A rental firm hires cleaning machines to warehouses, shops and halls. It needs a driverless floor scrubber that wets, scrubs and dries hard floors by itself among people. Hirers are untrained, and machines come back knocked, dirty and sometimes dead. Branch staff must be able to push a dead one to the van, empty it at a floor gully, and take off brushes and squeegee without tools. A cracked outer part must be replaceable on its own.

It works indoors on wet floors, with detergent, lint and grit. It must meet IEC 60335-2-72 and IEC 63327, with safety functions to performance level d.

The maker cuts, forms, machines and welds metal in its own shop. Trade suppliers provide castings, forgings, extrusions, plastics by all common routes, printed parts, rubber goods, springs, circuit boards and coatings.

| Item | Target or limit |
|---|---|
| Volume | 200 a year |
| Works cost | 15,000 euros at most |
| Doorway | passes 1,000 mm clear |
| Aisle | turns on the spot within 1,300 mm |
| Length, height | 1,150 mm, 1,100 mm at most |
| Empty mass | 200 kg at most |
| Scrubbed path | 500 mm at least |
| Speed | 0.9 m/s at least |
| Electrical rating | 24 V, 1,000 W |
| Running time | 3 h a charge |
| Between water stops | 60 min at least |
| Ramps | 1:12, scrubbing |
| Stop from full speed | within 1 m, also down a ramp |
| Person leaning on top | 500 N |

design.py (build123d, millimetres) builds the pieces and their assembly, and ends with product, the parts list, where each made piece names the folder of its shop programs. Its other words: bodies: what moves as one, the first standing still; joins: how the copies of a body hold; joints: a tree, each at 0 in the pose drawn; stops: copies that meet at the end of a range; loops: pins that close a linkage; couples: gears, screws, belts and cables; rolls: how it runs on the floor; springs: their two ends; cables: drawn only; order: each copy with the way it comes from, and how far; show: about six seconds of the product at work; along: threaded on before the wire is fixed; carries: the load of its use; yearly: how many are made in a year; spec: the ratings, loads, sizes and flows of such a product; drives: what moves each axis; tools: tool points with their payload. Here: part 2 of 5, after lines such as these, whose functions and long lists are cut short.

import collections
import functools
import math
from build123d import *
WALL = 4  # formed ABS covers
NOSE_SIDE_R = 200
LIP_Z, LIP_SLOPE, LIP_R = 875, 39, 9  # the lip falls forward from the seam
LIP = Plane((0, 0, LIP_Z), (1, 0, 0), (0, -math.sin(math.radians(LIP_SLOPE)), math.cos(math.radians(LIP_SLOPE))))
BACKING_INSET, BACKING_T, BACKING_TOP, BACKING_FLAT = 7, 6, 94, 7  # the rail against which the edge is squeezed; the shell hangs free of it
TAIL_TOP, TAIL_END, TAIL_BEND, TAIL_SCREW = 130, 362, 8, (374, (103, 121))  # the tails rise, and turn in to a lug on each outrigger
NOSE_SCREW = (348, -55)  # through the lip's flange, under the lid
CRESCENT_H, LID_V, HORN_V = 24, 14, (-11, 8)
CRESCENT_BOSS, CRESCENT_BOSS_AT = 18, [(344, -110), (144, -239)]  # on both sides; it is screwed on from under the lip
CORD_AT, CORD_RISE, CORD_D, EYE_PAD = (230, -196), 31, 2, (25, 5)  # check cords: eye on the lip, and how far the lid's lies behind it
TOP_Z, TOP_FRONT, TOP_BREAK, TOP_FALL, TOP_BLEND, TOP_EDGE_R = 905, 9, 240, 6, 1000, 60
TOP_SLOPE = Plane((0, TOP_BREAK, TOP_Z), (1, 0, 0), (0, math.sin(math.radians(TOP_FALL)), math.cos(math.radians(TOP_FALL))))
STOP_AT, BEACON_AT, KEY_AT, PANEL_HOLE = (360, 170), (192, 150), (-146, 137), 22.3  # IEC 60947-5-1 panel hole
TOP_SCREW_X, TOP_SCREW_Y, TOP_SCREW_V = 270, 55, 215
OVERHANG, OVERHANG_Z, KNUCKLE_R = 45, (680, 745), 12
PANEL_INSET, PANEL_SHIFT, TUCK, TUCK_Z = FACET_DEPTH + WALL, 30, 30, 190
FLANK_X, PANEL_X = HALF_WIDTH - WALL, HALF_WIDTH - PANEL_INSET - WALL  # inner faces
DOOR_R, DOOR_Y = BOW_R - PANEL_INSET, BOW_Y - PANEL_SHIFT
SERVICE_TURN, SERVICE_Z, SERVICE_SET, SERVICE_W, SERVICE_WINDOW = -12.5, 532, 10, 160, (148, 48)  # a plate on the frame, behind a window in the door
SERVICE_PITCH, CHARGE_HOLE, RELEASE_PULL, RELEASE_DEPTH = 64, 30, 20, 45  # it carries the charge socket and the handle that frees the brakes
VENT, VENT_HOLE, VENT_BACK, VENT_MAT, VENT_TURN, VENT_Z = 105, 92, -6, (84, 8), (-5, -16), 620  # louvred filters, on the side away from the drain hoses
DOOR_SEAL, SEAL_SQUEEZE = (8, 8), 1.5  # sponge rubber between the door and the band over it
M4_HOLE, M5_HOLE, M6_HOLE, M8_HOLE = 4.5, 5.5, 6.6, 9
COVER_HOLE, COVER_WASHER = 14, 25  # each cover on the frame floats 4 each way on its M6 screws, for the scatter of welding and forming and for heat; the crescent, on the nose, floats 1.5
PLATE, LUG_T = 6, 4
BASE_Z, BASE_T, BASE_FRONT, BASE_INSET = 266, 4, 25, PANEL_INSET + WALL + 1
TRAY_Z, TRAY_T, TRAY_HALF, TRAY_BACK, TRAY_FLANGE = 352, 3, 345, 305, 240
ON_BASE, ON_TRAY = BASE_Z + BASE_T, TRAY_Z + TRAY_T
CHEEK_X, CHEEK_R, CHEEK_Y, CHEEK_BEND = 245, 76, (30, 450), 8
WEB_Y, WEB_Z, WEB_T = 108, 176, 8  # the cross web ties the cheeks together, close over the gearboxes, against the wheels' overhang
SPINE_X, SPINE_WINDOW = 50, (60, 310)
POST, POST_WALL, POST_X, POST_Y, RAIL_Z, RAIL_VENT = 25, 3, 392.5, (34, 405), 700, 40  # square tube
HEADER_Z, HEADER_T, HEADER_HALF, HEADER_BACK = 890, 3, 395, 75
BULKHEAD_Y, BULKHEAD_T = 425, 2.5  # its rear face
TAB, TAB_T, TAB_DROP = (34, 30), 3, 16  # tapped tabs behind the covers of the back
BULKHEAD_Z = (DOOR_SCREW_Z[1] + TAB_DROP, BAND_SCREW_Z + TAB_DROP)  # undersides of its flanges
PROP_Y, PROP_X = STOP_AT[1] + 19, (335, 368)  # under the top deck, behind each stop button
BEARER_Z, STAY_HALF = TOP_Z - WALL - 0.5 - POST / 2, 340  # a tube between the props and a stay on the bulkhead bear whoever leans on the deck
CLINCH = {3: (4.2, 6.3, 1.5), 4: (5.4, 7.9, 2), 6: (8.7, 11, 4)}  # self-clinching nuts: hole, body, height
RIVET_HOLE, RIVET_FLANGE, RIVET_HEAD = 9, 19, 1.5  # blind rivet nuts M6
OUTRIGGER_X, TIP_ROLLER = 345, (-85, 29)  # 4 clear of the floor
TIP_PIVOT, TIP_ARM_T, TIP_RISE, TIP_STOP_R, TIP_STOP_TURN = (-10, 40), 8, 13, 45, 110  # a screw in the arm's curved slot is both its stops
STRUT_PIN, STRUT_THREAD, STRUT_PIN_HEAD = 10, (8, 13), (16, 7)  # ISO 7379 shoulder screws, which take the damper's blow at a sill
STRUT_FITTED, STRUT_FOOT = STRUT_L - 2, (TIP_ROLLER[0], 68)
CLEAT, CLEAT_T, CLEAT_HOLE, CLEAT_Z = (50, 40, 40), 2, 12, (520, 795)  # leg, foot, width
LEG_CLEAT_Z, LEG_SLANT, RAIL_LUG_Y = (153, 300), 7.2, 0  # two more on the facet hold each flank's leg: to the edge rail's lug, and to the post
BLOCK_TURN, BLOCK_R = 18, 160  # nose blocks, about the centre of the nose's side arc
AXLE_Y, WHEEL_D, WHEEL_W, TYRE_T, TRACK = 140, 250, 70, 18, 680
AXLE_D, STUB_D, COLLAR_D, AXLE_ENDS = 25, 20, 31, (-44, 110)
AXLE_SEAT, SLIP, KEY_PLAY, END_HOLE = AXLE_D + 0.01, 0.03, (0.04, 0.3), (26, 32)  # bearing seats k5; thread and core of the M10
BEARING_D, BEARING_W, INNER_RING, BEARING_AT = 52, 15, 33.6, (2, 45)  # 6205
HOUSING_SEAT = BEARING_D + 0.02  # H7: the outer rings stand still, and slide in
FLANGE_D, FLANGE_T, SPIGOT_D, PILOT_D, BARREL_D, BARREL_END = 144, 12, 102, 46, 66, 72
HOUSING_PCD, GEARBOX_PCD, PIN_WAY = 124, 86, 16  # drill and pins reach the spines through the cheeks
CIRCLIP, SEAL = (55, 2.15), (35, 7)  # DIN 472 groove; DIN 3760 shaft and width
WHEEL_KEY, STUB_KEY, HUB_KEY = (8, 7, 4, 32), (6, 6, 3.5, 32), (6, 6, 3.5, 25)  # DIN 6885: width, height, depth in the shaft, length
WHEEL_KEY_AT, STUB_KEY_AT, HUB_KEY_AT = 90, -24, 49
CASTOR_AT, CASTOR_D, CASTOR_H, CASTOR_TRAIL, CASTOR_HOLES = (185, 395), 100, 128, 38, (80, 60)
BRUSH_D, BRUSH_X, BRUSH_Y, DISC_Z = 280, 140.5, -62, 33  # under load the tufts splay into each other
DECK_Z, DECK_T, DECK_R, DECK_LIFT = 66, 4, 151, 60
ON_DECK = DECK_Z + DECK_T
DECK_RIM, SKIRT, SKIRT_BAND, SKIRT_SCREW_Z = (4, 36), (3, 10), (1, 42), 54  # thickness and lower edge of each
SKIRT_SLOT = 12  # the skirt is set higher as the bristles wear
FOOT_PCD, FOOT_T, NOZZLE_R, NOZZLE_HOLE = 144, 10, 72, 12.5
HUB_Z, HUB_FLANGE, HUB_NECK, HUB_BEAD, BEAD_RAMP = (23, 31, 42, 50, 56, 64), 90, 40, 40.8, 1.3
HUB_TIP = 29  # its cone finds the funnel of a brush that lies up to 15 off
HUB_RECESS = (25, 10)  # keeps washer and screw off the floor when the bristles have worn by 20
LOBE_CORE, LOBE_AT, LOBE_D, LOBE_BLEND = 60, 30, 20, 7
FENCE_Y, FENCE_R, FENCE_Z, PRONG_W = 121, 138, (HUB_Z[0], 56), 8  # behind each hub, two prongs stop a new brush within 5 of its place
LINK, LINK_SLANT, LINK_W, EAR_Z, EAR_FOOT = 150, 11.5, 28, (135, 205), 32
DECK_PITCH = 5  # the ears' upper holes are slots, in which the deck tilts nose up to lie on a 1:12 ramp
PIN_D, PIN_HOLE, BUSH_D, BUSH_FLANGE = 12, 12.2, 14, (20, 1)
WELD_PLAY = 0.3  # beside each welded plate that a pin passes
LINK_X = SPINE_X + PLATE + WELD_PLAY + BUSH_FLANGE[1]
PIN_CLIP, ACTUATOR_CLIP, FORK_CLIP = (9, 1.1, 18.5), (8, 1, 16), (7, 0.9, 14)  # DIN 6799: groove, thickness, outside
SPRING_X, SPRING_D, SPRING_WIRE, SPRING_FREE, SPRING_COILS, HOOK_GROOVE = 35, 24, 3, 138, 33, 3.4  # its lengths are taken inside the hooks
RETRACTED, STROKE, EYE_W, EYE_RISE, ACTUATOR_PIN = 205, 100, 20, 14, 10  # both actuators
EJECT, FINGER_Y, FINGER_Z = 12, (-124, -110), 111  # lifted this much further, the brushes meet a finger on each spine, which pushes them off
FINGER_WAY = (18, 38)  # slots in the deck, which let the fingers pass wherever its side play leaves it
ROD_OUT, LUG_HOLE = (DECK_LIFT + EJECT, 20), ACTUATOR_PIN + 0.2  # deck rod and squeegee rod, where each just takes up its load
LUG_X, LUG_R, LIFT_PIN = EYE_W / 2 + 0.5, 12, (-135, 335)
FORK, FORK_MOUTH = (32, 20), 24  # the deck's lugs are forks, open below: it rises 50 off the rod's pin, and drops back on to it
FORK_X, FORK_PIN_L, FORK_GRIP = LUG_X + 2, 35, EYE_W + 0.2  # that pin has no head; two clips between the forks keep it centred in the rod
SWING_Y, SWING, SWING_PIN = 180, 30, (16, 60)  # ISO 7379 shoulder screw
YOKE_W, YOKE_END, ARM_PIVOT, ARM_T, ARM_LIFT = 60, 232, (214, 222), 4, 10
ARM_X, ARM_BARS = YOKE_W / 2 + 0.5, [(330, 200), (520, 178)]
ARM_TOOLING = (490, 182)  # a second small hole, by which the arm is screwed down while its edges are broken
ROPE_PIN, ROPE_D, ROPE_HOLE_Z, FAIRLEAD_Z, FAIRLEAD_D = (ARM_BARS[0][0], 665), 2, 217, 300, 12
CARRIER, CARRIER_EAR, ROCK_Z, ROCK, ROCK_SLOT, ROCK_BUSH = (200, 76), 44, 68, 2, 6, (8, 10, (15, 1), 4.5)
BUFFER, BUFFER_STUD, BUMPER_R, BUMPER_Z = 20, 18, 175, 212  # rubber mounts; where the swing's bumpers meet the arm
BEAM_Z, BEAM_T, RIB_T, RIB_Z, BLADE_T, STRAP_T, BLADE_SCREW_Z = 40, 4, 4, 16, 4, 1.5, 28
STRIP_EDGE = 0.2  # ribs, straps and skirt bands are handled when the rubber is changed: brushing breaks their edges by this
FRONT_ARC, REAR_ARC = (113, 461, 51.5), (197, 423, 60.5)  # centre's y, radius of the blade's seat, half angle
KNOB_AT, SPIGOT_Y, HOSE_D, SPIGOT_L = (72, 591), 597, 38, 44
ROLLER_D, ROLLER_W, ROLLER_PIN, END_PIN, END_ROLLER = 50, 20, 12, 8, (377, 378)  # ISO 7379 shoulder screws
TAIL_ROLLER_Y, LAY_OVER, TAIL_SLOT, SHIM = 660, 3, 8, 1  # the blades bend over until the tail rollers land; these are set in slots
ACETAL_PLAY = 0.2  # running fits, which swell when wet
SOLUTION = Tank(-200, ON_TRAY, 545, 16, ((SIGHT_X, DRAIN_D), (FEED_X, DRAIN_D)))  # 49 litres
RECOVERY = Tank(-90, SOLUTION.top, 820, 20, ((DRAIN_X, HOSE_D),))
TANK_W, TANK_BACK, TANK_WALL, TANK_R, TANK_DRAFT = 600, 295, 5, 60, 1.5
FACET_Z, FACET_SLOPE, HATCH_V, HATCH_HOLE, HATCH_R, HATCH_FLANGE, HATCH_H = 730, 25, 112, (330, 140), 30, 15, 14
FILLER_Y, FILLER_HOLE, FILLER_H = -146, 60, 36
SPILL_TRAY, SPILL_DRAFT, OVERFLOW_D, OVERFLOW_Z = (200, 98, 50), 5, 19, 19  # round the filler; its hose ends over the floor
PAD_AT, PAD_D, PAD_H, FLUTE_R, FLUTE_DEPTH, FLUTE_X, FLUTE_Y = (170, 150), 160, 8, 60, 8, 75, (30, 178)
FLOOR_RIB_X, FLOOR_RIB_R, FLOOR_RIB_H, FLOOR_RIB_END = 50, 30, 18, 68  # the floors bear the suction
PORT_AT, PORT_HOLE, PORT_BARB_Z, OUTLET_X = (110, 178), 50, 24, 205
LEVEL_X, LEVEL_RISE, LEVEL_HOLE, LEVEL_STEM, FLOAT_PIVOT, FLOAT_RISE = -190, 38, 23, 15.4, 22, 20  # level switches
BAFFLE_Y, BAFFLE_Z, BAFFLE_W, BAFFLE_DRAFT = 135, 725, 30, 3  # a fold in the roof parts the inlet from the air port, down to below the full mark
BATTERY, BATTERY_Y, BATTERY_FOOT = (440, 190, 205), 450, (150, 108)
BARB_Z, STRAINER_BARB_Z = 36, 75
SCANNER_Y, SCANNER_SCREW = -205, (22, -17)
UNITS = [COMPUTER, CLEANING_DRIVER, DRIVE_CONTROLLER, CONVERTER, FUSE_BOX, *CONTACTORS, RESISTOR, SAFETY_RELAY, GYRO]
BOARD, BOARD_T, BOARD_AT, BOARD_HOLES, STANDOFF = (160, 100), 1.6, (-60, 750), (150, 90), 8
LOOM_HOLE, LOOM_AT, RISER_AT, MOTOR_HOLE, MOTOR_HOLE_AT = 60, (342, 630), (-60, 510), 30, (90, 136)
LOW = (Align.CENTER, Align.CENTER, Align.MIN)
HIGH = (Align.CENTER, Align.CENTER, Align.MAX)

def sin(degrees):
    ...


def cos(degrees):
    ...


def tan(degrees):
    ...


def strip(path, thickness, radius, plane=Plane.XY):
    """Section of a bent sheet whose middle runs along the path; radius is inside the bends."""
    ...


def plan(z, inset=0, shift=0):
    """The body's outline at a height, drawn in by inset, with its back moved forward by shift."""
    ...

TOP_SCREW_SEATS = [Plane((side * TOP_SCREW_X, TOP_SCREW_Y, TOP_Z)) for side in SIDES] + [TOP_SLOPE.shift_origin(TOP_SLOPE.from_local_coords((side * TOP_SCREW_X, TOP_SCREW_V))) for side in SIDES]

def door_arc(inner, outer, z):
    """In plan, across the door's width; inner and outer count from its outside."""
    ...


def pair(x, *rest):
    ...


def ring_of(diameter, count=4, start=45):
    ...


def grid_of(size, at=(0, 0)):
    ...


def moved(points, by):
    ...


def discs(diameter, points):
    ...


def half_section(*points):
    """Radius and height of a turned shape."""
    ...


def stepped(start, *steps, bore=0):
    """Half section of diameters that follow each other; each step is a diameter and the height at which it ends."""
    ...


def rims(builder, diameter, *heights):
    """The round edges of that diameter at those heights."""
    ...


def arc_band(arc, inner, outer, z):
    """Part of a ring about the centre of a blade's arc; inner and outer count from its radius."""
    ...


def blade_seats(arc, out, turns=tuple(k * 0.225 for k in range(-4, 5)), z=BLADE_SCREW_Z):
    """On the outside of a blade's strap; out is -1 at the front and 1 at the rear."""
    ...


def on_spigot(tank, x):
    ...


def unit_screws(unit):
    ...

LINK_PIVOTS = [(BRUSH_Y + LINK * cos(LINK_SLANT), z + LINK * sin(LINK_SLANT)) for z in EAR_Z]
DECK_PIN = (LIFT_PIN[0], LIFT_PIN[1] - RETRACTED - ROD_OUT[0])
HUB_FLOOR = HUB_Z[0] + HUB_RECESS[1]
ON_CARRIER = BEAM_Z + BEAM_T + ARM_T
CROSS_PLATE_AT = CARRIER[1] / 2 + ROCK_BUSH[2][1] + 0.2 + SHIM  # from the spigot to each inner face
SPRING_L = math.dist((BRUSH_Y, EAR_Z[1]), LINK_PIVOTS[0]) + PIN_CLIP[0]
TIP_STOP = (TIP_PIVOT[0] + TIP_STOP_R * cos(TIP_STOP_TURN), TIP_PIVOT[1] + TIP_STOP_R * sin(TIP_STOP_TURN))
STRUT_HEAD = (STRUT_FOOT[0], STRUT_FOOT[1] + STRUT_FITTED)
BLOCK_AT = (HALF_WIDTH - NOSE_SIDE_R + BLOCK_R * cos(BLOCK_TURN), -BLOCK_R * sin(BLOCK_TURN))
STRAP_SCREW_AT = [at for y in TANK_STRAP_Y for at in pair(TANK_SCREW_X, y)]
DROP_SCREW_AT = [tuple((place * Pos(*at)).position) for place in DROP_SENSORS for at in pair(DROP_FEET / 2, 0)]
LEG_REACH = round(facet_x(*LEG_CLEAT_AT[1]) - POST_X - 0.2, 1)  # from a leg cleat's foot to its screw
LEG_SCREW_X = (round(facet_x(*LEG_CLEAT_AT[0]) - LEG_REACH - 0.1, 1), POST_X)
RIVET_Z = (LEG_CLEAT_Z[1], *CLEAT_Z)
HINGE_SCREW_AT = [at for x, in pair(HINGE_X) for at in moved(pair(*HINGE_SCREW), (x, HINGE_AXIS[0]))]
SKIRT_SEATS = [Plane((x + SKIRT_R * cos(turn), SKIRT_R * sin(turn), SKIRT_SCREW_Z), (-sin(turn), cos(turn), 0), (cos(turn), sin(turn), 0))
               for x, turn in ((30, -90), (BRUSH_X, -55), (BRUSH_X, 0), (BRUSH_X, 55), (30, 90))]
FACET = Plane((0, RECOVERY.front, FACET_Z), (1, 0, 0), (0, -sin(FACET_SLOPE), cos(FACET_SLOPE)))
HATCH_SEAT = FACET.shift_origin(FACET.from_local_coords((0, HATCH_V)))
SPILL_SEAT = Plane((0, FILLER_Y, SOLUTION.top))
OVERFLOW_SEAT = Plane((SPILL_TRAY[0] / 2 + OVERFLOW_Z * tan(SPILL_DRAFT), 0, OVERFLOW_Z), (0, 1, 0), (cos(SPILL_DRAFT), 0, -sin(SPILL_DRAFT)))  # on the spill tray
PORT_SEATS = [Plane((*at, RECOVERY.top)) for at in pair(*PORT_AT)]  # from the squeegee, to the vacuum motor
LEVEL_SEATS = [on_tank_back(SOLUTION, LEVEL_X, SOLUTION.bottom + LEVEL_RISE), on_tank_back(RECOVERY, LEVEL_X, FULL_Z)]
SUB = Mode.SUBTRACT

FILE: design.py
@functools.cache
def make_left_cheek():
    axle, knee, middle = (AXLE_Y, WHEEL_D / 2), CASTOR_H + PLATE + CHEEK_BEND, CHEEK_X + PLATE / 2
    tangent = (AXLE_Y + CHEEK_R * sin(35), WHEEL_D / 2 - CHEEK_R * cos(35))
    with BuildPart() as cheek:
        with BuildSketch(Plane.YZ.offset(CHEEK_X)):
            Polygon((CHEEK_Y[0], BASE_Z), (CHEEK_Y[0], 215), (AXLE_Y - CHEEK_R, 165), (AXLE_Y - CHEEK_R, axle[1]), tangent,
                    (tangent[0] + (knee - tangent[1]) / tan(35), knee), (CHEEK_Y[1], knee), (CHEEK_Y[1], BASE_Z), align=None)
            add(discs(2 * CHEEK_R, [axle]))
            add(discs(SPIGOT_D + 0.3, [axle]), mode=SUB)
            add(discs(M8_HOLE, moved(ring_of(HOUSING_PCD, start=0), axle)), mode=SUB)
            add(discs(PIN_WAY, LINK_PIVOTS), mode=SUB)
            with Locations((330, 212)):
                SlotOverall(150, 50, mode=SUB)
        extrude(amount=PLATE)
        flange = [(middle, knee + 1), (middle, CASTOR_H + PLATE / 2), (CASTOR_AT[0] - 55, CASTOR_H + PLATE / 2)]
        extrude(strip(flange, PLATE, CHEEK_BEND, Plane.XZ.offset(-CHEEK_Y[1])), 2 * (CHEEK_Y[1] - CASTOR_AT[1]), dir=(0, -1, 0))
        with Locations(*[(*at, CASTOR_H) for at in grid_of(CASTOR_HOLES, CASTOR_AT)]):
            Cylinder(M8_HOLE / 2, PLATE, align=LOW, mode=SUB)
    return cheek.part


def make_right_cheek():
    with BuildPart() as cheek:
        add(mirror(make_left_cheek(), Plane.YZ, mode=Mode.PRIVATE))
    return cheek.part


def make_cross_web():
    with BuildPart() as web:
        with BuildSketch(Plane.XZ.offset(-WEB_Y)):
            with Locations((0, (WEB_Z + BASE_Z) / 2)):
                Rectangle(2 * CHEEK_X, BASE_Z - WEB_Z)
                with Locations(*pair(150, 0)):
                    SlotOverall(100, 30, mode=SUB)
        extrude(amount=-WEB_T)
    return web.part


def make_spine():
    (y, z), (front, back) = LINK_PIVOTS[0], FINGER_Y
    with BuildPart() as spine:
        with BuildSketch(Plane.YZ) as side:
            Polygon((WEB_Y, TRAY_Z), (-165, TRAY_Z), (-165, 330), (front, FINGER_Z), (back, FINGER_Z), (back, 315), (10, 285), (y - 14, z - 15), (y + 12, z - 15), (WEB_Y, WEB_Z), align=None)
            fillet(side.vertices().group_by(Axis.Y)[0], 4)
            fillet(side.vertices().filter_by_position(Axis.X, back - 1, WEB_Y - 1).filter_by_position(Axis.Y, z - 20, TRAY_Z - 1), 10)
            add(discs(PIN_HOLE, LINK_PIVOTS), mode=SUB)
            add(discs(36, [SPINE_WINDOW]), mode=SUB)
            add(discs(PIN_WAY, [LIFT_PIN]), mode=SUB)  # way for the actuator's pin
        extrude(amount=PLATE)
    return spine.part


def make_tank_tray():
    inside, back = POST_X - POST / 2, TRAY_BACK - 2 * TRAY_T
    edge = [(120, -235), (270, -180), (300, -110), (360, -110), (406, -70), (406, -30), (inside, 0), (inside, 80), (TRAY_HALF, 110), (TRAY_HALF, back)]
    with BuildPart() as tray:
        with BuildSketch(Plane.XY.offset(TRAY_Z)) as top:
            Polygon(*edge, *[(-x, y) for x, y in edge[::-1]], align=None)
            fillet(top.vertices(), 10)
            add(discs(PAD_D + 1, pair(*PAD_AT) + pair(PAD_AT[0], BRUSH_Y)), mode=SUB)
            add(discs(90, [(0, SWING_Y)]), mode=SUB)
            add(discs(COVER_HOLE, pair(*BLOCK_AT)), mode=SUB)
            add(discs(M4_HOLE, pair(SCANNER_SCREW[0], SCANNER_Y + SCANNER_SCREW[1])), mode=SUB)
            add(discs(4, [(x, y) for x, y, z in DROP_SCREW_AT if z > ON_BASE]), mode=SUB)
            add(discs(CLINCH[6][0], STRAP_SCREW_AT), mode=SUB)
        extrude(amount=TRAY_T)
        flange = [(back - 1, TRAY_Z + TRAY_T / 2), (TRAY_BACK - TRAY_T / 2, TRAY_Z + TRAY_T / 2), (TRAY_BACK - TRAY_T / 2, ON_BASE)]
        extrude(strip(flange, TRAY_T, TRAY_T, Plane.YZ), TRAY_FLANGE, both=True)
        with BuildSketch(Plane.XZ.offset(-TRAY_BACK)):  # ways for hoses and cables
            with Locations(*pair(140, ON_BASE + 36)):
                RectangleRounded(170, 46, 12)
        extrude(amount=TRAY_T, mode=SUB)
    return tray.part


def square_tube():
    with BuildSketch() as section:
        RectangleRounded(POST, POST, POST_WALL)
        Rectangle(POST - 2 * POST_WALL, POST - 2 * POST_WALL, mode=SUB)
    return section.sketch


def make_front_post():
    with BuildPart() as tube:
        extrude(square_tube(), HEADER_Z - ON_BASE)
        with BuildSketch(Plane.XZ):
            add(discs(RIVET_HOLE, [(0, z - ON_BASE) for z in RIVET_Z]))
        extrude(amount=POST, mode=SUB)
    return tube.part


def make_rear_post():
    with BuildPart() as tube:
        extrude(square_tube(), BULKHEAD_Z[1] + BULKHEAD_T - ON_BASE)
    return tube.part


def make_deck_bearer():
    with BuildPart() as tube:
        extrude(square_tube(), 2 * PROP_X[1])
    return tube.part


def make_side_rail():
    with BuildPart() as rail:
        extrude(square_tube(), POST_Y[1] - POST_Y[0] - POST)
        with BuildSketch(Plane.XZ):  # vent
            add(discs(M4_HOLE, [(0, RAIL_VENT)]))
        extrude(amount=POST, mode=SUB)
    return rail.part


def make_header():
    """Its front flange lies under the nose shell's lip."""
    ear, z = LIP.from_local_coords((0, NOSE_SCREW[1] - 15, -WALL - HEADER_T / 2)), HEADER_Z + HEADER_T / 2
    with BuildPart() as header:
        extrude(strip([(ear.Y, ear.Z), (ear.Y + (z - ear.Z) / tan(LIP_SLOPE), z), (HEADER_BACK, z)], HEADER_T, HEADER_T, Plane.YZ), HEADER_HALF, both=True)
        with BuildSketch(LIP):
            with Locations((0, -50)):
                Rectangle(900, 100)
            Rectangle(2 * PORT_AT[0] + 70, 28)  # the tank's elbows pass under it
            with Locations(*pair(NOSE_SCREW[0], -50)):
                Rectangle(40, 100, mode=SUB)
            add(discs(CLINCH[6][0], pair(*NOSE_SCREW)))
        extrude(amount=-10, mode=SUB)
        with BuildSketch(Plane.XY.offset(HEADER_Z)):
            add(discs(M6_HOLE, pair(TOP_SCREW_X, TOP_SCREW_Y)))
            add(discs(M5_HOLE, HINGE_SCREW_AT))
        extrude(amount=HEADER_T, mode=SUB)
    return header.part


def make_bulkhead():
    low, high, y = *(z + BULKHEAD_T / 2 for z in BULKHEAD_Z), BULKHEAD_Y - BULKHEAD_T / 2
    with BuildPart() as bulkhead:
        extrude(strip([(700, low), (y, low), (y, high), (700, high)], BULKHEAD_T, BULKHEAD_T, Plane.YZ), POST_X - POST / 2, both=True)
        with BuildPart(mode=Mode.INTERSECT):  # the flanges follow door and band
            extrude(plan(low - 10, BASE_INSET, PANEL_SHIFT), 100)
            extrude(plan(low + 90, WALL + 1), high - low)
        with BuildSketch(Plane.XZ.offset(-BULKHEAD_Y)):
            add(discs(LOOM_HOLE, pair(*LOOM_AT)))
            add(discs(CLINCH[4][0], [at for unit in UNITS for at in unit_screws(unit)]))
            add(discs(CLINCH[3][0], grid_of(BOARD_HOLES, BOARD_AT)))
        extrude(amount=BULKHEAD_T, mode=SUB)
        with Locations((*RISER_AT, low)):
            Cylinder(LOOM_HOLE / 2, 10, mode=SUB)
        with BuildSketch(Plane.XY.offset(high)):  # warm air rises through the upper flange
            with Locations((0, 540), *pair(170, 540)):
                RectangleRounded(140, 90, 20)
        extrude(amount=10, both=True, mode=SUB)
    return bulkhead.part


def make_cover_tab():
    with BuildPart() as tab:
        with BuildSketch() as face:
            with Locations((0, TAB_DROP - TAB[1] / 2)):
                Rectangle(*TAB)
            fillet(face.vertices().group_by(Axis.Y)[0], 8)
            Circle(CLINCH[6][0] / 2, mode=SUB)
        extrude(amount=-TAB_T)
    return tab.part


def make_service_plate():
    """Hangs from the bulkhead's lower flange, above the battery's way out."""
    with BuildPart() as plate:
        with BuildSketch() as face:
            Rectangle(SERVICE_W, 2 * (BULKHEAD_Z[0] - SERVICE_Z))
            fillet(face.vertices().group_by(Axis.Y)[0], 8)
            for at, hole in zip(pair(SERVICE_PITCH / 2, 0), (PANEL_HOLE, CHARGE_HOLE + 0.3)):
                add(discs(hole, [at]), mode=SUB)
        extrude(amount=-LUG_T)
    return plate.part


def make_deck_stay():
    """Bears the top deck from side to side."""
    knee, tip = (TOP_SLOPE.from_local_coords((0, TOP_SCREW_V + v, -WALL - TAB_T / 2)) for v in (-20, 15))
    foot = BULKHEAD_Z[1] + BULKHEAD_T + TAB_T / 2
    with BuildPart() as stay:
        extrude(strip([(knee.Y + 22, foot), (knee.Y, foot), (knee.Y, knee.Z), (tip.Y, tip.Z)], TAB_T, TAB_T, Plane.YZ), STAY_HALF, both=True)
        with Locations(*TOP_SCREW_SEATS[2:]):
            Cylinder(CLINCH[6][0] / 2, 20, mode=SUB)
        with BuildSketch(Plane.XZ.offset(-knee.Y)):  # warm air passes
            with Locations((0, (foot + knee.Z) / 2)):
                with GridLocations(STAY_HALF / 2, 0, 4, 1):
                    SlotOverall(130, 28)
        extrude(amount=TAB_T, both=True, mode=SUB)
    return stay.part


def make_deck_boss():
    with BuildPart() as boss:
        revolve(stepped(0, (30, TOP_Z - WALL - HEADER_Z - HEADER_T), bore=6))
    return boss.part


def make_lift_lug():
    with BuildPart() as lug:
        with BuildSketch(Plane.YZ):
            with Locations(LIFT_PIN):
                Polygon((-LUG_R, 0), (LUG_R, 0), (25, TRAY_Z - LIFT_PIN[1]), (-25, TRAY_Z - LIFT_PIN[1]), align=None)
                Circle(LUG_R)
                Circle(LUG_HOLE / 2, mode=SUB)
        extrude(amount=LUG_T)
    return lug.part


def make_hanger():
    """The actuator's gearbox lies against its lower edge, and so hangs plumb."""
    reach, edge = BULKHEAD_Y - BULKHEAD_T - ROPE_PIN[0], 0.1 - EYE_RISE
    with BuildPart() as hanger:
        with BuildSketch(Plane.YZ) as side:
            with Locations(ROPE_PIN):
                Polygon((-20, edge), (64, edge), (reach, -55), (reach, 30), (-20, 10), align=None)
                fillet(side.vertices().group_by(Axis.X)[0], 3)
                Circle(LUG_HOLE / 2, mode=SUB)
        extrude(amount=LUG_T)
    return hanger.part


def make_fairlead_lug():
    """Stands out from the tray's flange."""
    with BuildPart() as lug:
        with BuildSketch():
            Polygon((-40, TRAY_BACK - ROPE_PIN[0]), (40, TRAY_BACK - ROPE_PIN[0]), (15, 0), (-15, 0), align=None)
            Circle(15)
            Circle(FAIRLEAD_D / 2, mode=SUB)
        extrude(amount=PLATE)
    return lug.part


def make_outrigger():
    (y, z), (toe, low) = STRUT_HEAD, TIP_PIVOT
    with BuildPart() as leg:
        with BuildSketch(Plane.YZ) as side:
            Polygon((y - 15, TRAY_Z), (y - 15, z - 10), (y + 18, z - 10), (TIP_STOP[0] - 18, TIP_STOP[1]), (toe - 16, low - 15), (toe + 16, low - 15), (toe + 16, 190),
                    (BASE_FRONT, BASE_Z - 10), (BASE_FRONT, ON_BASE), (BASE_FRONT + 40, ON_BASE), (BASE_FRONT + 10, TRAY_Z), align=None)
            fillet(side.vertices().filter_by_position(Axis.Y, 0, z), 10)
            add(discs(10.2, [TIP_PIVOT, TIP_STOP]), mode=SUB)
            add(discs(STRUT_THREAD[0], [STRUT_HEAD]), mode=SUB)
            add(discs(60, [(-35, 300)]), mode=SUB)
        extrude(amount=PLATE)
    return leg.part


def make_rail_lug():
    """Stands out from an outrigger; tapped for a tail of the edge rail and for the flank's lowest cleat."""
    inner, outer, top = OUTRIGGER_X + PLATE, POST_X + POST / 2, LEG_CLEAT_Z[0] + CLEAT[2] / 2
    with BuildPart() as lug:
        with BuildSketch(Plane.XZ) as face:
            Polygon((inner, BACKING_TOP), (outer, BACKING_TOP), (outer, top), (inner, top + 15), align=None)
            fillet(face.vertices().group_by(Axis.X)[-1], 6)
            add(discs(6, [*[(TAIL_SCREW[0], z) for z in TAIL_SCREW[1]], (LEG_SCREW_X[0], LEG_CLEAT_Z[0])]), mode=SUB)
        extrude(amount=PLATE / 2, both=True)
    return lug.part


def make_tip_arm():
    with BuildPart() as arm:
        with BuildSketch(Plane.YZ) as side:
            Polygon((TIP_PIVOT[0] + 15, TIP_PIVOT[1] - 13), (TIP_PIVOT[0] + 4, TIP_STOP[1] + 18), (STRUT_FOOT[0] - 12, STRUT_FOOT[1] + 10),
                    (TIP_ROLLER[0] - 14, TIP_ROLLER[1] - 15), align=None)
            fillet(side.vertices(), 12)
            add(discs(BUSH_D, [TIP_PIVOT]), mode=SUB)
            add(discs(10.2, [TIP_ROLLER]), mode=SUB)
            add(discs(STRUT_THREAD[0], [STRUT_FOOT]), mode=SUB)
            with BuildLine(mode=Mode.PRIVATE):
                slot = CenterArc(TIP_PIVOT, TIP_STOP_R, TIP_STOP_TURN, TIP_RISE)
            SlotArc(slot, ROLLER_PIN + 0.2, mode=SUB)
        extrude(amount=TIP_ARM_T)
    return arm.part


def make_button_prop():
    """Stands on a side rail, and takes a blow on the stop button."""
    foot, top = RAIL_Z + POST / 2, TOP_Z - WALL - WELD_PLAY
    with BuildPart() as prop:
        with BuildSketch(Plane.XZ) as side:
            Polygon((POST_X - POST / 2, foot), (POST_X + POST / 2, foot), (POST_X + POST / 2, foot + 30), (PROP_X[1], top), (PROP_X[0], top), align=None)
            fillet(side.vertices().group_by(Axis.Y)[-1], 3)
        extrude(amount=LUG_T / 2, both=True)
    return prop.part


def make_battery_hook():
    """A front foot of the battery slides under it."""
    toe, over = BATTERY_Y - BATTERY_FOOT[1] - 12, ON_BASE + 4.5
    with BuildPart() as hook:
        with BuildSketch(Plane.YZ) as side:
            Polygon((toe - 18, ON_BASE), (toe, ON_BASE), (toe, over), (toe + 16, over), (toe + 20, over + 3), (toe + 20, over + 14), (toe - 18, over + 14), align=None)
            fillet(side.vertices().group_by(Axis.Y)[-1], 4)
        extrude(amount=PLATE / 2, both=True)
    return hook.part


def make_bumper_lug():
    with BuildPart() as lug:
        with BuildSketch() as face:
            with Locations((0, BASE_Z - BUMPER_Z)):
                Rectangle(40, BASE_Z - BUMPER_Z + 15, align=(Align.CENTER, Align.MAX))
            fillet(face.vertices().group_by(Axis.Y)[0], 12)
            Circle(M6_HOLE / 2, mode=SUB)
        extrude(amount=-PLATE)
    return lug.part


def cleat_for(reach, slant=0):
    """The foot is bonded to a cover at x = 0; the leg is screwed to the frame, so far from it."""
    leg, foot, width = CLEAT
    heel = Vector(-CLEAT_T / 2 / cos(slant) - CLEAT_T / 2 * tan(slant), CLEAT_T / 2)
    toe = heel + Vector(-sin(slant), cos(slant)) * (foot - CLEAT_T / 2)
    with BuildPart() as cleat:
        extrude(strip([(-leg, heel.Y), (heel.X, heel.Y), (toe.X, toe.Y)], CLEAT_T, CLEAT_T), width / 2, both=True)
        with BuildSketch(Plane.XZ):
            add(discs(CLEAT_HOLE, [(-reach, 0)]))
        extrude(amount=-CLEAT_T, mode=SUB)
    return cleat.part


def make_cleat():
    return cleat_for(FLANK_X - POST_X)


def make_leg_cleat():
    return cleat_for(LEG_REACH, LEG_SLANT)


def make_nose_block():
    with BuildPart() as block:
        with BuildSketch():
            with Locations((15, 0)):
                RectangleRounded(58, 40, 5)
            add(discs(2 * (NOSE_SIDE_R - WALL - 0.1), [(-BLOCK_R, 0)]), mode=Mode.INTERSECT)
        extrude(amount=24)
        Cylinder(3.5, 14, align=LOW, mode=SUB)  # heat-set insert M6
    return block.part


def make_crescent_boss():
    """Bonded under the crescent's rim; takes an insert like the nose block's."""
    with BuildPart() as boss:
        Cylinder(CRESCENT_BOSS / 2, CRESCENT_H - WALL - 0.1, align=LOW)
        Cylinder(3.5, 14, align=LOW, mode=SUB)
    return boss.part


# ==== Wheel drive. Its axis is z.
def key_outline(key, at):
    """On the floor of the keyway of a shaft along z; the key stands toward +x."""
    with BuildSketch() as outline:
        with Locations((0, at)):
            SlotOverall(key[3], key[0], rotation=90)
    return outline.sketch


def keyed_bore(diameter, key):
    with BuildSketch() as bore:
        Circle(diameter / 2)
        Rectangle(diameter / 2 - key[2] + key[1] + KEY_PLAY[1], key[0] + KEY_PLAY[0], align=(Align.MIN, Align.CENTER))
    return bore.sketch


def make_bearing_housing():
    """Both bearings go in from outside: the first meets the shoulder, and the circlip keeps the second."""
    with BuildPart() as housing:
        revolve(stepped(-PLATE, (SPIGOT_D, 0), (FLANGE_D, FLANGE_T), (BARREL_D, BARREL_END)))
        fillet(rims(housing, BARREL_D, FLANGE_T), 3)
        groove = BEARING_AT[1] + BEARING_W
        revolve(stepped(-PLATE, (PILOT_D, BEARING_AT[0]), (HOUSING_SEAT, groove), (CIRCLIP[0], groove + CIRCLIP[1]), (HOUSING_SEAT, BARREL_END)), mode=SUB)
        chamfer(rims(housing, HOUSING_SEAT, BARREL_END) + rims(housing, PILOT_D, -PLATE) + rims(housing, SPIGOT_D, -PLATE) + rims(housing, BARREL_D, BARREL_END) + rims(housing, FLANGE_D, FLANGE_T), 1)
        extrude(discs(M8_HOLE, ring_of(HOUSING_PCD, start=0)), FLANGE_T, mode=SUB)
        extrude(discs(M6_HOLE, ring_of(GEARBOX_PCD, start=0)), FLANGE_T, both=True, mode=SUB)
    return housing.part


def make_axle():
    start, end = AXLE_ENDS
    thread, core = (end - depth for depth in END_HOLE)
    seat, free = AXLE_SEAT, AXLE_D - SLIP
    with BuildPart() as axle:
        revolve(stepped(start, (STUB_D - SLIP, 0), (seat, BEARING_AT[0] + BEARING_W), (COLLAR_D, BEARING_AT[1]), (seat, BEARING_AT[1] + BEARING_W), (free, end)))
        chamfer(rims(axle, STUB_D - SLIP, start) + rims(axle, seat, 0) + rims(axle, free, end), 1)
        for key, at, diameter in ((WHEEL_KEY, WHEEL_KEY_AT, AXLE_D), (STUB_KEY, STUB_KEY_AT, STUB_D)):
            extrude(Plane.YZ.offset(diameter / 2 - key[2]) * key_outline(key, at), 10, mode=SUB)
        revolve(half_section((0, end), (5, end), (5, thread), (4.25, thread), (4.25, core), (0, core - 2.5)), mode=SUB)
    return axle.part


def make_seal_sleeve():
    """The lip seal runs on it, and the wheel's screw clamps it against the outer bearing."""
    start, end = BEARING_AT[1] + BEARING_W, BARREL_END + 2
    with BuildPart() as sleeve:
        revolve(stepped(start, (SEAL[0], end), bore=AXLE_D))
        chamfer(rims(sleeve, SEAL[0], start, end), 1)
    return sleeve.part


def make_wheel_washer():
    with BuildPart() as washer:
        revolve(stepped(0, (40, 4), bore=11))
    return washer.part


# ==== Brush deck. Its halves are built about the middle between the brushes.
def make_deck_plate():
    with BuildPart() as plate:
        with BuildSketch(Plane.XY.offset(DECK_Z)):
            SlotCenterToCenter(2 * BRUSH_X, 2 * DECK_R)
            for at in pair(BRUSH_X, 0):
                add(discs(50.3, [at]), mode=SUB)
                add(discs(M8_HOLE, moved(ring_of(FOOT_PCD), at)), mode=SUB)
            add(discs(NOZZLE_HOLE, pair(BRUSH_X, NOZZLE_R)), mode=SUB)
            with Locations((0, DECK_PIN[0] - BRUSH_Y)):  # the rod passes between the two lugs
                RectangleRounded(2 * LUG_X, EYE_W + 6, 3, mode=SUB)
            with Locations(*pair(SPINE_X + PLATE / 2, FINGER_Y[0] + 6 - BRUSH_Y)):  # ways for the fingers
                RectangleRounded(*FINGER_WAY, 2, mode=SUB)
        extrude(amount=DECK_T)
    return plate.part


def half_hoop(inside, layer, hole, slot=0, edge=0):
    thickness, bottom = layer
    with BuildPart() as hoop:
        with BuildSketch(Plane.XY.offset(bottom)):
            SlotCenterToCenter(2 * BRUSH_X, 2 * (inside + thickness))
            SlotCenterToCenter(2 * BRUSH_X, 2 * inside, mode=SUB)
            split(bisect_by=Plane.YZ.offset(0.5))
        extrude(amount=DECK_Z - bottom)
        if edge:
            chamfer(hoop.edges().filter_by(Plane.XY), edge)
        with BuildSketch(*SKIRT_SEATS):
            with Locations((0, -slot / 2)):
                SlotOverall(slot + hole, hole, rotation=90) if slot else Circle(hole / 2)
        extrude(amount=10, both=True, mode=SUB)
    return hoop.part


def make_deck_rim():
    return half_hoop(DECK_R - DECK_RIM[0], DECK_RIM, 4)


def make_skirt():
    return half_hoop(DECK_R, SKIRT, M4_HOLE, SKIRT_SLOT)

def make_skirt_band(edge=STRIP_EDGE):
    return half_hoop(DECK_R + SKIRT[0], SKIRT_BAND, M4_HOLE, edge=edge)


def make_deck_ear():
    lower, upper = EAR_Z
    with BuildLine() as swing:
        CenterArc((0, lower), upper - lower, 90, DECK_PITCH)
    with BuildPart() as ear:
        with BuildSketch(Plane.YZ) as side:
            Polygon((-EAR_FOOT, ON_DECK), (EAR_FOOT, ON_DECK), (LINK_W / 2, upper + LINK_W / 2), ((swing.line @ 1).X - LINK_W / 2, upper + LINK_W / 2), align=None)
            fillet(side.vertices().group_by(Axis.Y)[-1], 12)
            add(discs(PIN_HOLE, [(0, lower)]), mode=SUB)
            SlotArc(swing.edge(), PIN_HOLE, mode=SUB)
        extrude(amount=PLATE)
    return ear.part


def make_deck_lug():
    """Hangs under the deck plate, between the brushes."""
    (width, depth), throat, top = FORK, ACTUATOR_PIN / 2 + 0.2, DECK_Z - DECK_PIN[1]
    with BuildPart() as lug:
        with BuildSketch(Plane.YZ):
            with Locations(DECK_PIN):
                Polygon((-width / 2, top), (-width / 2, -depth), (width / 2, -depth), (width / 2, top), align=None)
                Circle(throat, mode=SUB)
                half = [(throat, 0), (throat, -ACTUATOR_PIN), (FORK_MOUTH / 2, -depth)]
                Polygon(*half[::-1], *[(-y, z) for y, z in half], align=None, mode=SUB)
        extrude(amount=LUG_T)
    return lug.part


def make_brush_fence():
    """Stands across the deck's underside, behind the brushes."""
    (low, bridge), gap = FENCE_Z, math.sqrt(FENCE_R**2 - FENCE_Y**2)
    with BuildPart() as fence:
        with BuildSketch(Plane.XZ.offset(-FENCE_Y)) as face:
            with Locations((0, (bridge + DECK_Z) / 2)):
                Rectangle(2 * (BRUSH_X + gap + PRONG_W), DECK_Z - bridge)
            with Locations(*pair(BRUSH_X, (low + bridge) / 2)):
                with GridLocations(2 * gap + PRONG_W, 0, 2, 1):
                    Rectangle(PRONG_W, bridge - low)
            fillet(face.vertices().filter_by_position(Axis.Y, low - 1, bridge + 1), 2)
        extrude(amount=-LUG_T)
    return fence.part


def make_link():
    with BuildPart() as link:
        with BuildSketch():
            SlotCenterToCenter(LINK, LINK_W)
            add(discs(BUSH_D, pair(LINK / 2, 0)), mode=SUB)
        extrude(amount=PLATE / 2, both=True)
    return link.part


def grooved_pin(grip):
    """An E-clip at each end, outside the grip."""
    groove, width = PIN_CLIP[0], PIN_CLIP[1] + 0.05
    half = grip / 2 + width
    with BuildPart() as pin:
        revolve(stepped(-half - 4, (PIN_D, -half), (groove, -grip / 2), (PIN_D, grip / 2), (groove, half), (PIN_D, half + 4)))
        chamfer(rims(pin, PIN_D, -half - 4, half + 4), 1)
    return pin.part


LINK_GRIP, ARM_GRIP, LUG_GRIP = (2 * (x + WELD_PLAY) for x in (LINK_X + PLATE, ARM_X + ARM_T, LUG_X + LUG_T))


def make_link_pin():
    with BuildPart() as pin:
        add(grooved_pin(LINK_GRIP))
        for x, in pair(SPRING_X):  # a spring's hook lies in each groove
            revolve(stepped(x - HOOK_GROOVE / 2, (PIN_D, x + HOOK_GROOVE / 2), bore=PIN_CLIP[0]), mode=SUB)
    return pin.part


def make_arm_pin():
    return grooved_pin(ARM_GRIP)


def make_actuator_pin():
    """Its head bears at z = 0."""
    groove = -LUG_GRIP - ACTUATOR_CLIP[1] - 0.05
    with BuildPart() as pin:
        revolve(stepped(groove - 2.5, (ACTUATOR_PIN, groove), (ACTUATOR_CLIP[0], -LUG_GRIP), (ACTUATOR_PIN, 0), (14, 2.5)))
        chamfer(rims(pin, ACTUATOR_PIN, groove - 2.5), 0.8)
    return pin.part


def make_fork_pin():
    """An E-clip at each side of the rod; its plain ends carry the forks."""
    end, inner = FORK_PIN_L / 2, FORK_GRIP / 2
    groove, outer = FORK_CLIP[0], inner + FORK_CLIP[1] + 0.05
    with BuildPart() as pin:
        revolve(stepped(-end, (ACTUATOR_PIN, -outer), (groove, -inner), (ACTUATOR_PIN, inner), (groove, outer), (ACTUATOR_PIN, end)))
        chamfer(rims(pin, ACTUATOR_PIN, -end, end), 1)
    return pin.part


def make_pressure_spring():
    with BuildPart() as spring:
        revolve(stepped(0, (SPRING_D, SPRING_L), bore=SPRING_D - 2 * SPRING_WIRE))
    return spring.part


def lobes(play=0):
    with BuildSketch(Plane.XY.offset(HUB_Z[2])) as outline:
        Circle(LOBE_CORE / 2 + play)
        add(discs(LOBE_D + 2 * play, ring_of(2 * LOBE_AT, 3, 0)))
        fillet([v for v in outline.vertices() if abs(math.hypot(v.X, v.Y) - LOBE_CORE / 2 - play) < 0.01], LOBE_BLEND - play)
    return outline.sketch


def make_brush_hub():
    """Its cone centres the brush, which snaps over the bead, and is driven by the three lobes."""
    tip, bead, neck, flange, collar, top = HUB_Z
    with BuildPart() as hub:
        revolve(half_section((0, tip), (HUB_TIP / 2, tip), (HUB_BEAD / 2, bead - 2), (HUB_BEAD / 2, bead - BEAD_RAMP), (HUB_NECK / 2, bead), (HUB_NECK / 2, flange),
                             (HUB_FLANGE / 2, flange), (HUB_FLANGE / 2, collar), (HUB_NECK / 2, collar), (HUB_NECK / 2, top), (0, top)))
        extrude(lobes(), flange - neck)
        extrude(keyed_bore(STUB_D, HUB_KEY), top, mode=SUB)
        revolve(stepped(tip, (HUB_RECESS[0], HUB_FLOOR)), mode=SUB)
    return hub.part


# ==== Squeegee
def make_yoke():
    with BuildPart() as yoke:
        with BuildSketch(Plane.XY.offset(BASE_Z - SWING_PIN[1])) as top:
            with Locations((0, SWING_Y)):
                Rectangle(YOKE_W, YOKE_END - SWING_Y, align=(Align.CENTER, Align.MIN))
                fillet(top.vertices().group_by(Axis.Y)[-1], 5)
                Circle(YOKE_W / 2)
                Circle((SWING_PIN[0] + ACETAL_PLAY) / 2, mode=SUB)
        extrude(amount=SWING_PIN[1] - 0.5)
        with BuildSketch(Plane.YZ):
            add(discs(PIN_HOLE, [ARM_PIVOT]))
        extrude(amount=YOKE_W, both=True, mode=SUB)
    return yoke.part


def make_arm():
    """Its lower edge over the carrier is the stop of the rocking."""
    (y, z), r, tail = ARM_PIVOT, ROLLER_D / 2, TAIL_ROLLER_Y
    knee, front, rope = ON_CARRIER + (ARM_X + ARM_T) * tan(ROCK), SPIGOT_Y - CROSS_PLATE_AT - ARM_T - 3, (ROPE_PIN[0], ROPE_HOLE_Z)
    with BuildPart() as arm:
        with BuildSketch(Plane.YZ) as side:
            Polygon((y - 16, z + 17), (y - 16, z - 15), (front - 26, 160), (front, knee), (tail - 20, knee), (tail - 15, r - 12), (tail + 12, r - 12),
                    (tail + 12, knee + 34), (front + 24, knee + 50), (front + 6, 192), (rope[0], rope[1] + 9), align=None)
            fillet([v for v in side.vertices() if abs(v.Y - knee) > 1], 10)
            add(discs(PIN_HOLE, [ARM_PIVOT]), mode=SUB)
            add(discs(PIN_D + WELD_PLAY, ARM_BARS), mode=SUB)
            add(discs(6, [rope, ARM_TOOLING]), mode=SUB)
            with Locations((tail, r + LAY_OVER)):
                SlotCenterToCenter(TAIL_SLOT, 10.2, rotation=90, mode=SUB)
        extrude(amount=ARM_T)
    return arm.part


def make_cross_plate():
    with BuildPart() as plate:
        with BuildSketch():
            Rectangle(2 * ARM_X, 30)
            SlotCenterToCenter(ROCK_SLOT, 6.2, rotation=90, mode=SUB)
        extrude(amount=ARM_T)
    return plate.part


def make_carrier():
    """The beam is clamped under it; its two ears rock on the cross plates' screws."""
    (length, width), floor = CARRIER, ON_CARRIER - ARM_T / 2
    with BuildPart() as carrier:
        with BuildSketch(Plane.XY.offset(ON_CARRIER - ARM_T)):
            with Locations((0, SPIGOT_Y)):
                RectangleRounded(length, width - 4 * ARM_T - 2, 10)
        extrude(amount=ARM_T)
        front, back = (SPIGOT_Y + way * (width - ARM_T) / 2 for way in (-1, 1))
        extrude(strip([(front, ROCK_Z + 13), (front, floor), (back, floor), (back, ROCK_Z + 13)], ARM_T, ARM_T, Plane.YZ), CARRIER_EAR / 2, both=True)
        with BuildSketch(Plane.XZ.offset(-SPIGOT_Y)):
            add(discs(ROCK_BUSH[1], [(0, ROCK_Z)]))
        extrude(amount=width, both=True, mode=SUB)
        with BuildSketch():
            add(discs(HOSE_D + 3, [(0, SPIGOT_Y)]))
            add(discs(M8_HOLE, pair(*KNOB_AT)))
        extrude(amount=ON_CARRIER, mode=SUB)
    return carrier.part


def make_arm_bar():
    with BuildPart() as bar:
        Cylinder(PIN_D / 2, 2 * (ARM_X + ARM_T + 4))
    return bar.part


def make_beam_plate():
    with BuildPart() as plate:
        with BuildSketch(Plane.XY.offset(BEAM_Z)) as top:
            add(discs(2 * (REAR_ARC[1] + 8), [(0, REAR_ARC[0])]))
            add(discs(2 * (FRONT_ARC[1] - 8), [(0, FRONT_ARC[0])]), mode=SUB)
            split(bisect_by=Plane.XZ.offset(12 - END_ROLLER[1]), keep=Keep.BOTTOM)
            fillet(top.vertices().group_by(Axis.Y)[0], 5)
            add(discs(6.2, pair(*END_ROLLER)), mode=SUB)
            add(discs(M8_HOLE, pair(*KNOB_AT)), mode=SUB)
            add(discs(HOSE_D - 3, [(0, SPIGOT_Y)]), mode=SUB)
        extrude(amount=BEAM_T)
    return plate.part


def curved_strip(arc, out, begin, thickness, bottom, top, hole, edge=0):
    with BuildPart() as band:
        extrude(arc_band(arc, out * begin, out * (begin + thickness), bottom), top - bottom, dir=(0, 0, 1))
        if edge:
            chamfer(band.edges().filter_by(Plane.XY), edge)
        with Locations(*blade_seats(arc, out)):
            Cylinder(hole / 2, 24, mode=SUB)
    return band.part


def make_front_rib(edge=STRIP_EDGE):
    return curved_strip(FRONT_ARC, -1, -RIB_T, RIB_T, RIB_Z, BEAM_Z, 4, edge)


def make_rear_rib(edge=STRIP_EDGE):
    return curved_strip(REAR_ARC, 1, -RIB_T, RIB_T, RIB_Z, BEAM_Z, 4, edge)


def make_front_blade():
    with BuildPart() as blade:
        add(curved_strip(FRONT_ARC, -1, 0, BLADE_T, 0, BEAM_Z, M4_HOLE))
        with Locations(*blade_seats(FRONT_ARC, -1, [k / 5 for k in range(-4, 5)], 0)):  # notches let the water in
            Box(6, 20, 24, mode=SUB)
    return blade.part


def make_rear_blade():
    return curved_strip(REAR_ARC, 1, 0, BLADE_T, 0, BEAM_Z, M4_HOLE)


def make_front_strap(edge=STRIP_EDGE):
    return curved_strip(FRONT_ARC, -1, BLADE_T, STRAP_T, RIB_Z + 2, BEAM_Z - 2, M4_HOLE, edge)


def make_rear_strap(edge=STRIP_EDGE):
    return curved_strip(REAR_ARC, 1, BLADE_T, STRAP_T, RIB_Z + 2, BEAM_Z - 2, M4_HOLE, edge)


def make_spigot():
    with BuildPart() as spigot:
        revolve(stepped(0, (HOSE_D, SPIGOT_L), bore=HOSE_D - 3))
    return spigot.part


def roller_for(pin):
    with BuildPart() as roller:
        revolve(stepped(0.25, (ROLLER_D, ROLLER_W - 0.25), bore=pin + ACETAL_PLAY))
        chamfer(rims(roller, ROLLER_D, 0.25, ROLLER_W - 0.25), 2)
    return roller.part


def make_roller():
    return roller_for(ROLLER_PIN)


def make_end_roller():
    return roller_for(END_PIN)


# ==== Tanks
def baffle_core(wall):
    """The blade in the mould that folds the recovery tank's roof down; it runs out through the back."""
    with BuildPart() as core:
        with BuildSketch(Plane.XY.offset(BAFFLE_Z - wall)):
            with Locations((0, TANK_BACK)):
                SlotCenterToCenter(2 * (TANK_BACK - BAFFLE_Y), BAFFLE_W + 2 * wall * tan(45 - BAFFLE_DRAFT / 2), rotation=90)
        extrude(amount=RECOVERY.top - BAFFLE_Z + 20, taper=-BAFFLE_DRAFT)
        fillet(core.edges().group_by(Axis.Z)[0], 10 + wall)
    return core.part


@functools.cache
def tank_form(tank, wall):
    inset, height = wall * (1 + tan(TANK_DRAFT)), tank.top - tank.bottom
    lean, bank = height * tan(TANK_DRAFT), PAD_H / tan(30)
    with BuildPart() as form:
        with BuildSketch(Plane.XY.offset(tank.bottom + wall)):
            with Locations((0, (tank.front + TANK_BACK) / 2)):
                RectangleRounded(TANK_W - 2 * inset, TANK_BACK - tank.front - 2 * inset, TANK_R - inset)
        extrude(amount=height - 2 * wall, taper=TANK_DRAFT)
        if tank is RECOVERY:  # the hatch faces the lid
            split(bisect_by=FACET.offset(-wall), keep=Keep.BOTTOM)
            fillet(form.edges().filter_by(Axis.X).group_by(Axis.Z)[-1].sort_by(Axis.Y)[0], TANK_R - wall)
        ends = [e for f in form.faces() if abs(f.normal_at().Z) > 0.5 for e in f.edges()]
        fillet([e for e in ends if sum(e.is_same(other) for other in ends) == 1], tank.edge - wall)
        out = FLUTE_R - FLUTE_DEPTH
        flutes = [at for y in FLUTE_Y for at in pair(TANK_W / 2 + out, y)] + pair(FLUTE_X, TANK_BACK + out) + pair(FLUTE_X, tank.front - out)
        with Locations(*[(*at, tank.bottom) for at in flutes]):
            Cone(FLUTE_R + wall, FLUTE_R + wall + lean, height, align=LOW, mode=SUB)
        fillet(form.edges(Select.NEW), 8 - wall)
        for x, in pair(FLOOR_RIB_X):  # ribs, which stop short of the walls so that the water passes
            middle = Vector(x, (tank.front + TANK_BACK) / 2, tank.bottom + FLOOR_RIB_H - FLOOR_RIB_R)
            with BuildSketch(Plane(middle, (0, 1, 0), (1, 0, 0))):
                SlotCenterToCenter(TANK_BACK - tank.front - 2 * FLOOR_RIB_END, 2 * (FLOOR_RIB_R + wall))
                split(bisect_by=Plane.XZ)
            revolve(axis=Axis(middle, (0, 1, 0)), mode=SUB)
            fillet(form.edges(Select.NEW), 8 - wall)
        if tank is RECOVERY:
            add(baffle_core(wall), mode=SUB)
            fillet(form.edges(Select.NEW), 8 - wall)
        shift = wall * tan(15)
        with Locations(*pair(*PAD_AT, tank.bottom + wall)):  # pads nest in what is below
            Cone(PAD_D / 2 - bank - shift, PAD_D / 2 - shift, PAD_H, align=HIGH)
        if tank is SOLUTION:
            with Locations(*pair(*PAD_AT, tank.top - wall)):
                Cone(PAD_D / 2 - bank + shift, PAD_D / 2 + shift + 1 + 0.5 / tan(30), PAD_H + 0.5, align=HIGH, mode=SUB)
        for x, diameter in tank.spigots:
            with Locations(on_spigot(tank, x).offset(-wall)):
                Cylinder(diameter / 2 - wall, 90, align=HIGH)
            if wall:
                fillet(form.edges(Select.NEW), wall)
    return form.part


def tank_ports(tank):
    """Seat and diameter of each round hole."""
    fittings = [(SPILL_SEAT, FILLER_HOLE)] if tank is SOLUTION else [(seat, PORT_HOLE) for seat in PORT_SEATS]
    return [*fittings, (LEVEL_SEATS[tank is RECOVERY], LEVEL_HOLE), *[(on_spigot(tank, x), diameter - 2 * TANK_WALL) for x, diameter in tank.spigots]]


def tank_shell(tank):
    with BuildPart() as shell:
        add(tank_form(tank, 0))
        add(tank_form(tank, TANK_WALL), mode=SUB)
        for seat, diameter in tank_ports(tank):
            with Locations(seat):
                Cylinder(diameter / 2, 2 * TANK_WALL + 2, mode=SUB)
    return shell.part


def hatch_outline(wider=0):
    with BuildSketch() as outline:
        RectangleRounded(*(size + 2 * wider for size in HATCH_HOLE), HATCH_R + wider)
    return outline.sketch


def make_solution_tank():
    return tank_shell(SOLUTION)


def make_recovery_tank():
    with BuildPart() as tank:
        add(tank_shell(RECOVERY))
        extrude(HATCH_SEAT * hatch_outline(), TANK_WALL + 1, both=True, mode=SUB)
    return tank.part


def spill_form(wall, height):
    length, width, _ = SPILL_TRAY
    inset = wall * tan(45 - SPILL_DRAFT / 2)
    with BuildPart() as form:
        with BuildSketch(Plane.XY.offset(wall)):
            RectangleRounded(length - 2 * inset, width - 2 * inset, 25 - inset)
        extrude(amount=height - wall, taper=-SPILL_DRAFT)
        fillet(form.edges().group_by(Axis.Z)[0], 2 * WALL - wall)
    return form.part


def make_spill_tray():
    with BuildPart() as tray:
        add(spill_form(0, SPILL_TRAY[2]))
        add(spill_form(WALL, SPILL_TRAY[2] + 1), mode=SUB)
        Cylinder(FILLER_HOLE / 2, 3 * WALL, mode=SUB)
        with Locations(OVERFLOW_SEAT):
            Cylinder(OVERFLOW_D / 2, 3 * WALL, mode=SUB)
    return tray.part


def make_io_board():
    with BuildPart() as board:
        with BuildSketch():
            Rectangle(*BOARD)
            add(discs(3.2, grid_of(BOARD_HOLES)), mode=SUB)
        extrude(amount=BOARD_T)
    return board.part


# ==== Standard parts
CAP_HEADS = {4: (7, 4, 3), 5: (8.5, 5, 4), 6: (10, 6, 5), 8: (13, 8, 6), 10: (16, 10, 8)}  # ISO 4762: across, high, key
BUTTON_HEADS = {3: (5.7, 1.65, 2), 4: (7.6, 2.2, 2.5), 5: (9.5, 2.75, 3), 6: (10.5, 3.3, 4)}  # ISO 7380
LOCK_NUTS = {5: (8, 6.2), 6: (10, 7), 8: (13, 9.2)}  # ISO 7040: across flats, high
FLANGE_NUTS = {6: (10, 14.2, 1.1), 10: (15, 21.8, 1.5), 12: (18, 26, 1.8)}  # DIN 6923: across flats, flange, its edge


def hexagon(across, z=0):
    with BuildSketch(Plane.XY.offset(z)) as outline:
        RegularPolygon(across / 2, 6, major_radius=False)
    return outline.sketch


@functools.cache
def make_cap_screw(d, length):
    across, high, key = CAP_HEADS[d]
    with BuildPart() as screw:
        revolve(stepped(-length, (d, 0), (across, high)))
        extrude(hexagon(key, high / 2), high, mode=SUB)
    return screw.part


@functools.cache
def make_button_screw(d, length):
    across, high, key = BUTTON_HEADS[d]
    with BuildPart() as screw:
        revolve(stepped(-length, (d, 0), (across, high)))
        fillet(rims(screw, across, high), 0.8 * high)
        extrude(hexagon(key, high / 3), high, mode=SUB)
    return screw.part


@functools.cache
def make_cover_screw(length=12):
    """M6, with a wide captive washer that covers the hole, and spreads its load on the plastic."""
    with BuildPart() as screw:
        revolve(stepped(-length, (6, 0), (COVER_WASHER, 1.5), (10.5, 4.8)))
        fillet(rims(screw, 10.5, 4.8), 2.6)
        extrude(hexagon(4, 2.5), 3, mode=SUB)
    return screw.part


@functools.cache
def make_m8_bolt(length):
    with BuildPart() as bolt:
        extrude(hexagon(13), 5.3)
        Cylinder(4, length, align=HIGH)
    return bolt.part


@functools.cache
def make_lock_nut(d):
    across, high = LOCK_NUTS[d]
    with BuildPart() as nut:
        extrude(hexagon(across), 0.75 * high)
        Cylinder(across / 2 - 0.5, high, align=LOW)
        Hole(d / 2)
    return nut.part


@functools.cache
def make_flange_nut(d):
    across, flange, edge = FLANGE_NUTS[d]
    with BuildPart() as nut:
        extrude(hexagon(across), d)
        revolve(half_section((0, 0), (flange / 2, 0), (flange / 2, edge), (across / 2 - 0.5, 2 * edge), (0, 2 * edge)))
        Hole(d / 2)
    return nut.part


@functools.cache
def make_ring(bore, outside, height):
    """Washers, bearing rings and seals."""
    with BuildPart() as ring:
        revolve(stepped(0, (outside, height), bore=bore))
    return ring.part


@functools.cache
def make_clinch_nut(d):
    hole, body, high = CLINCH[d]
    with BuildPart() as nut:
        revolve(stepped(-0.9, (hole, 0), (body, high), bore=d))
    return nut.part


def make_rivet_nut():
    with BuildPart() as nut:
        revolve(stepped(-11.2, (RIVET_HOLE, 0), (RIVET_FLANGE, RIVET_HEAD), bore=6))
        revolve(stepped(-4.7, (7.2, RIVET_HEAD)), mode=SUB)
    return nut.part


def make_thin_nut():
    """ISO 4035 M12."""
    with BuildPart() as nut:
        extrude(hexagon(18), 6)
        Hole(6)
    return nut.part


def make_insert():
    with BuildPart() as insert:
        revolve(stepped(-10, (7, 0), bore=6))
    return insert.part


def make_outer_ring():
    """With the balls and seals of the bearing."""
    with BuildPart() as ring:
        revolve(stepped(0, (BEARING_D, BEARING_W), bore=43.4))
        revolve(stepped(0.3, (44, BEARING_W - 0.3), bore=INNER_RING + 0.1))
    return ring.part


@functools.cache
def make_e_clip(groove, thickness, outside):
    with BuildPart() as clip:
        with BuildSketch():
            Circle(outside / 2)
            Circle(groove / 2, mode=SUB)
            Rectangle(outside, 0.85 * groove, align=(Align.MIN, Align.CENTER), mode=SUB)
        extrude(amount=thickness)
    return clip.part


def make_circlip():
    with BuildPart() as clip:
        revolve(stepped(0, (CIRCLIP[0], 2), bore=CIRCLIP[0] - 9))
        Box(CIRCLIP[0], 10, 5, align=(Align.MIN, Align.CENTER, Align.CENTER), mode=SUB)
    return clip.part


def make_key(key):
    with BuildPart() as bar:
        extrude(key_outline(key, 0), key[1])
    return bar.part


def make_bush(bore, outside, flange, length):
    """Flange is a diameter and a thickness; it bears at z = 0."""
    with BuildPart() as bush:
        revolve(stepped(-flange[1], (flange[0], 0), (outside, length), bore=bore + 0.08))
    return bush.part


def make_shoulder_screw(shoulder, thread, head):
    """Each is a diameter and a length; the shoulder bears at z = 0, and the head stands toward +z."""
    with BuildPart() as screw:
        revolve(stepped(-thread[1], (thread[0], 0), shoulder, (head[0], shoulder[1] + head[1])))
        extrude(hexagon(shoulder[0] / 2, shoulder[1] + head[1] / 3), head[1], mode=SUB)
    return screw.part


def make_buffer(studs):
    with BuildPart() as buffer:
        revolve(stepped(-BUFFER_STUD, (6, 0), (BUFFER, BUFFER), *[(6, BUFFER + BUFFER_STUD)] * (studs - 1)))
    return buffer.part


def make_fairlead():
    """Its flange bears up against the lug, whose lower face is z = 0."""
    with BuildPart() as bush:
        revolve(stepped(-4, (18, 0), (FAIRLEAD_D, PLATE + 2), bore=6))
        fillet(rims(bush, 6, -4), 4)
        fillet(rims(bush, 6, PLATE + 2), 2)
    return bush.part


def make_cable_clamp():
    """The cable runs along x."""
    with BuildPart() as clamp:
        Cylinder(6, BARB_Z - 6, align=LOW)
        with Locations(Plane.YZ):
            with Locations((0, BARB_Z)):
                Cylinder(8, 14)
                Hole(4.7)
        Cylinder(2.5, 10, align=LOW, mode=SUB)
    return clamp.part


def make_eye_pad():
    """The cord runs along x."""
    side, rise = EYE_PAD
    with BuildPart() as pad:
        with BuildSketch():
            RectangleRounded(side, side, 4)
        extrude(amount=2)
        with BuildSketch(Plane.YZ):
            with Locations((0, rise)):
                Circle(4.5)
                Circle(2, mode=SUB)
        extrude(amount=2, both=True)
    return pad.part


def make_star_knob():
    with BuildPart() as knob:
        with BuildSketch(Plane.XY.offset(13)):
            Circle(20)
            add(discs(12, ring_of(44, 7)), mode=SUB)
        extrude(amount=13)
        revolve(stepped(-16, (8, 0), (14, 13)))
    return knob.part


def make_weld_nut():
    with BuildPart() as nut:
        extrude(hexagon(14), 6.5)
        Hole(4)
    return nut.part


def make_standoff():
    with BuildPart() as standoff:
        extrude(hexagon(5.5), STANDOFF)
        Cylinder(1.5, 6, align=HIGH)
        with Locations((0, 0, STANDOFF)):
            Hole(1.5, 6)
    return standoff.part


def make_grommet(hole, sheet, collar=2):
    with BuildPart() as grommet:
        revolve(stepped(-sheet - 2, (hole + 6, -sheet), (hole, 0), (hole + 6, collar), bore=hole - 5))
    return grommet.part


def make_vent_louvre():
    """The door's outside touches z = 0. The louvres fall outward, and each laps the one below."""
    (opening, mat), pitch = VENT_MAT, 12
    with BuildPart() as vent:
        with BuildSketch(Plane.XY.offset(-WALL)):
            RectangleRounded(VENT, VENT, 5)
        extrude(amount=WALL + 9)
        with Locations((0, 0, -DOOR_R)):
            Cylinder(DOOR_R, VENT + 1, rotation=(90, 0, 0), mode=SUB)
        with BuildSketch():
            RectangleRounded(VENT_HOLE - 1.6, VENT_HOLE - 0.6, 3)
        extrude(amount=VENT_BACK - mat)
        with BuildSketch(Plane.YZ):
            with GridLocations(pitch, 0, opening // pitch - 1, 1):
                Polygon((-13, 9), (-4, 9), (11, VENT_BACK), (2, VENT_BACK), align=None)
        extrude(amount=opening / 2, both=True, mode=SUB)
        with Locations((0, 0, VENT_BACK)):
            Box(opening, opening, mat, align=HIGH, mode=SUB)
    return vent.part


def make_vent_mat():
    """In its louvre's coordinates."""
    side, thickness = VENT_MAT
    with BuildPart() as mat:
        with Locations((0, 0, VENT_BACK)):
            Box(side, side, thickness, align=HIGH)
    return mat.part


def make_door_seal():
    """Stuck along the top of the door's outside."""
    width, height = DOOR_SEAL
    with BuildPart() as seal:
        extrude(door_arc(0, width, OVERHANG_Z[0] + SEAL_SQUEEZE - height), height, dir=(0, 0, 1))
    return seal.part


# ==== Bought units of the running gear
WHEEL_MIDDLE = TRACK / 2 - CHEEK_X - PLATE
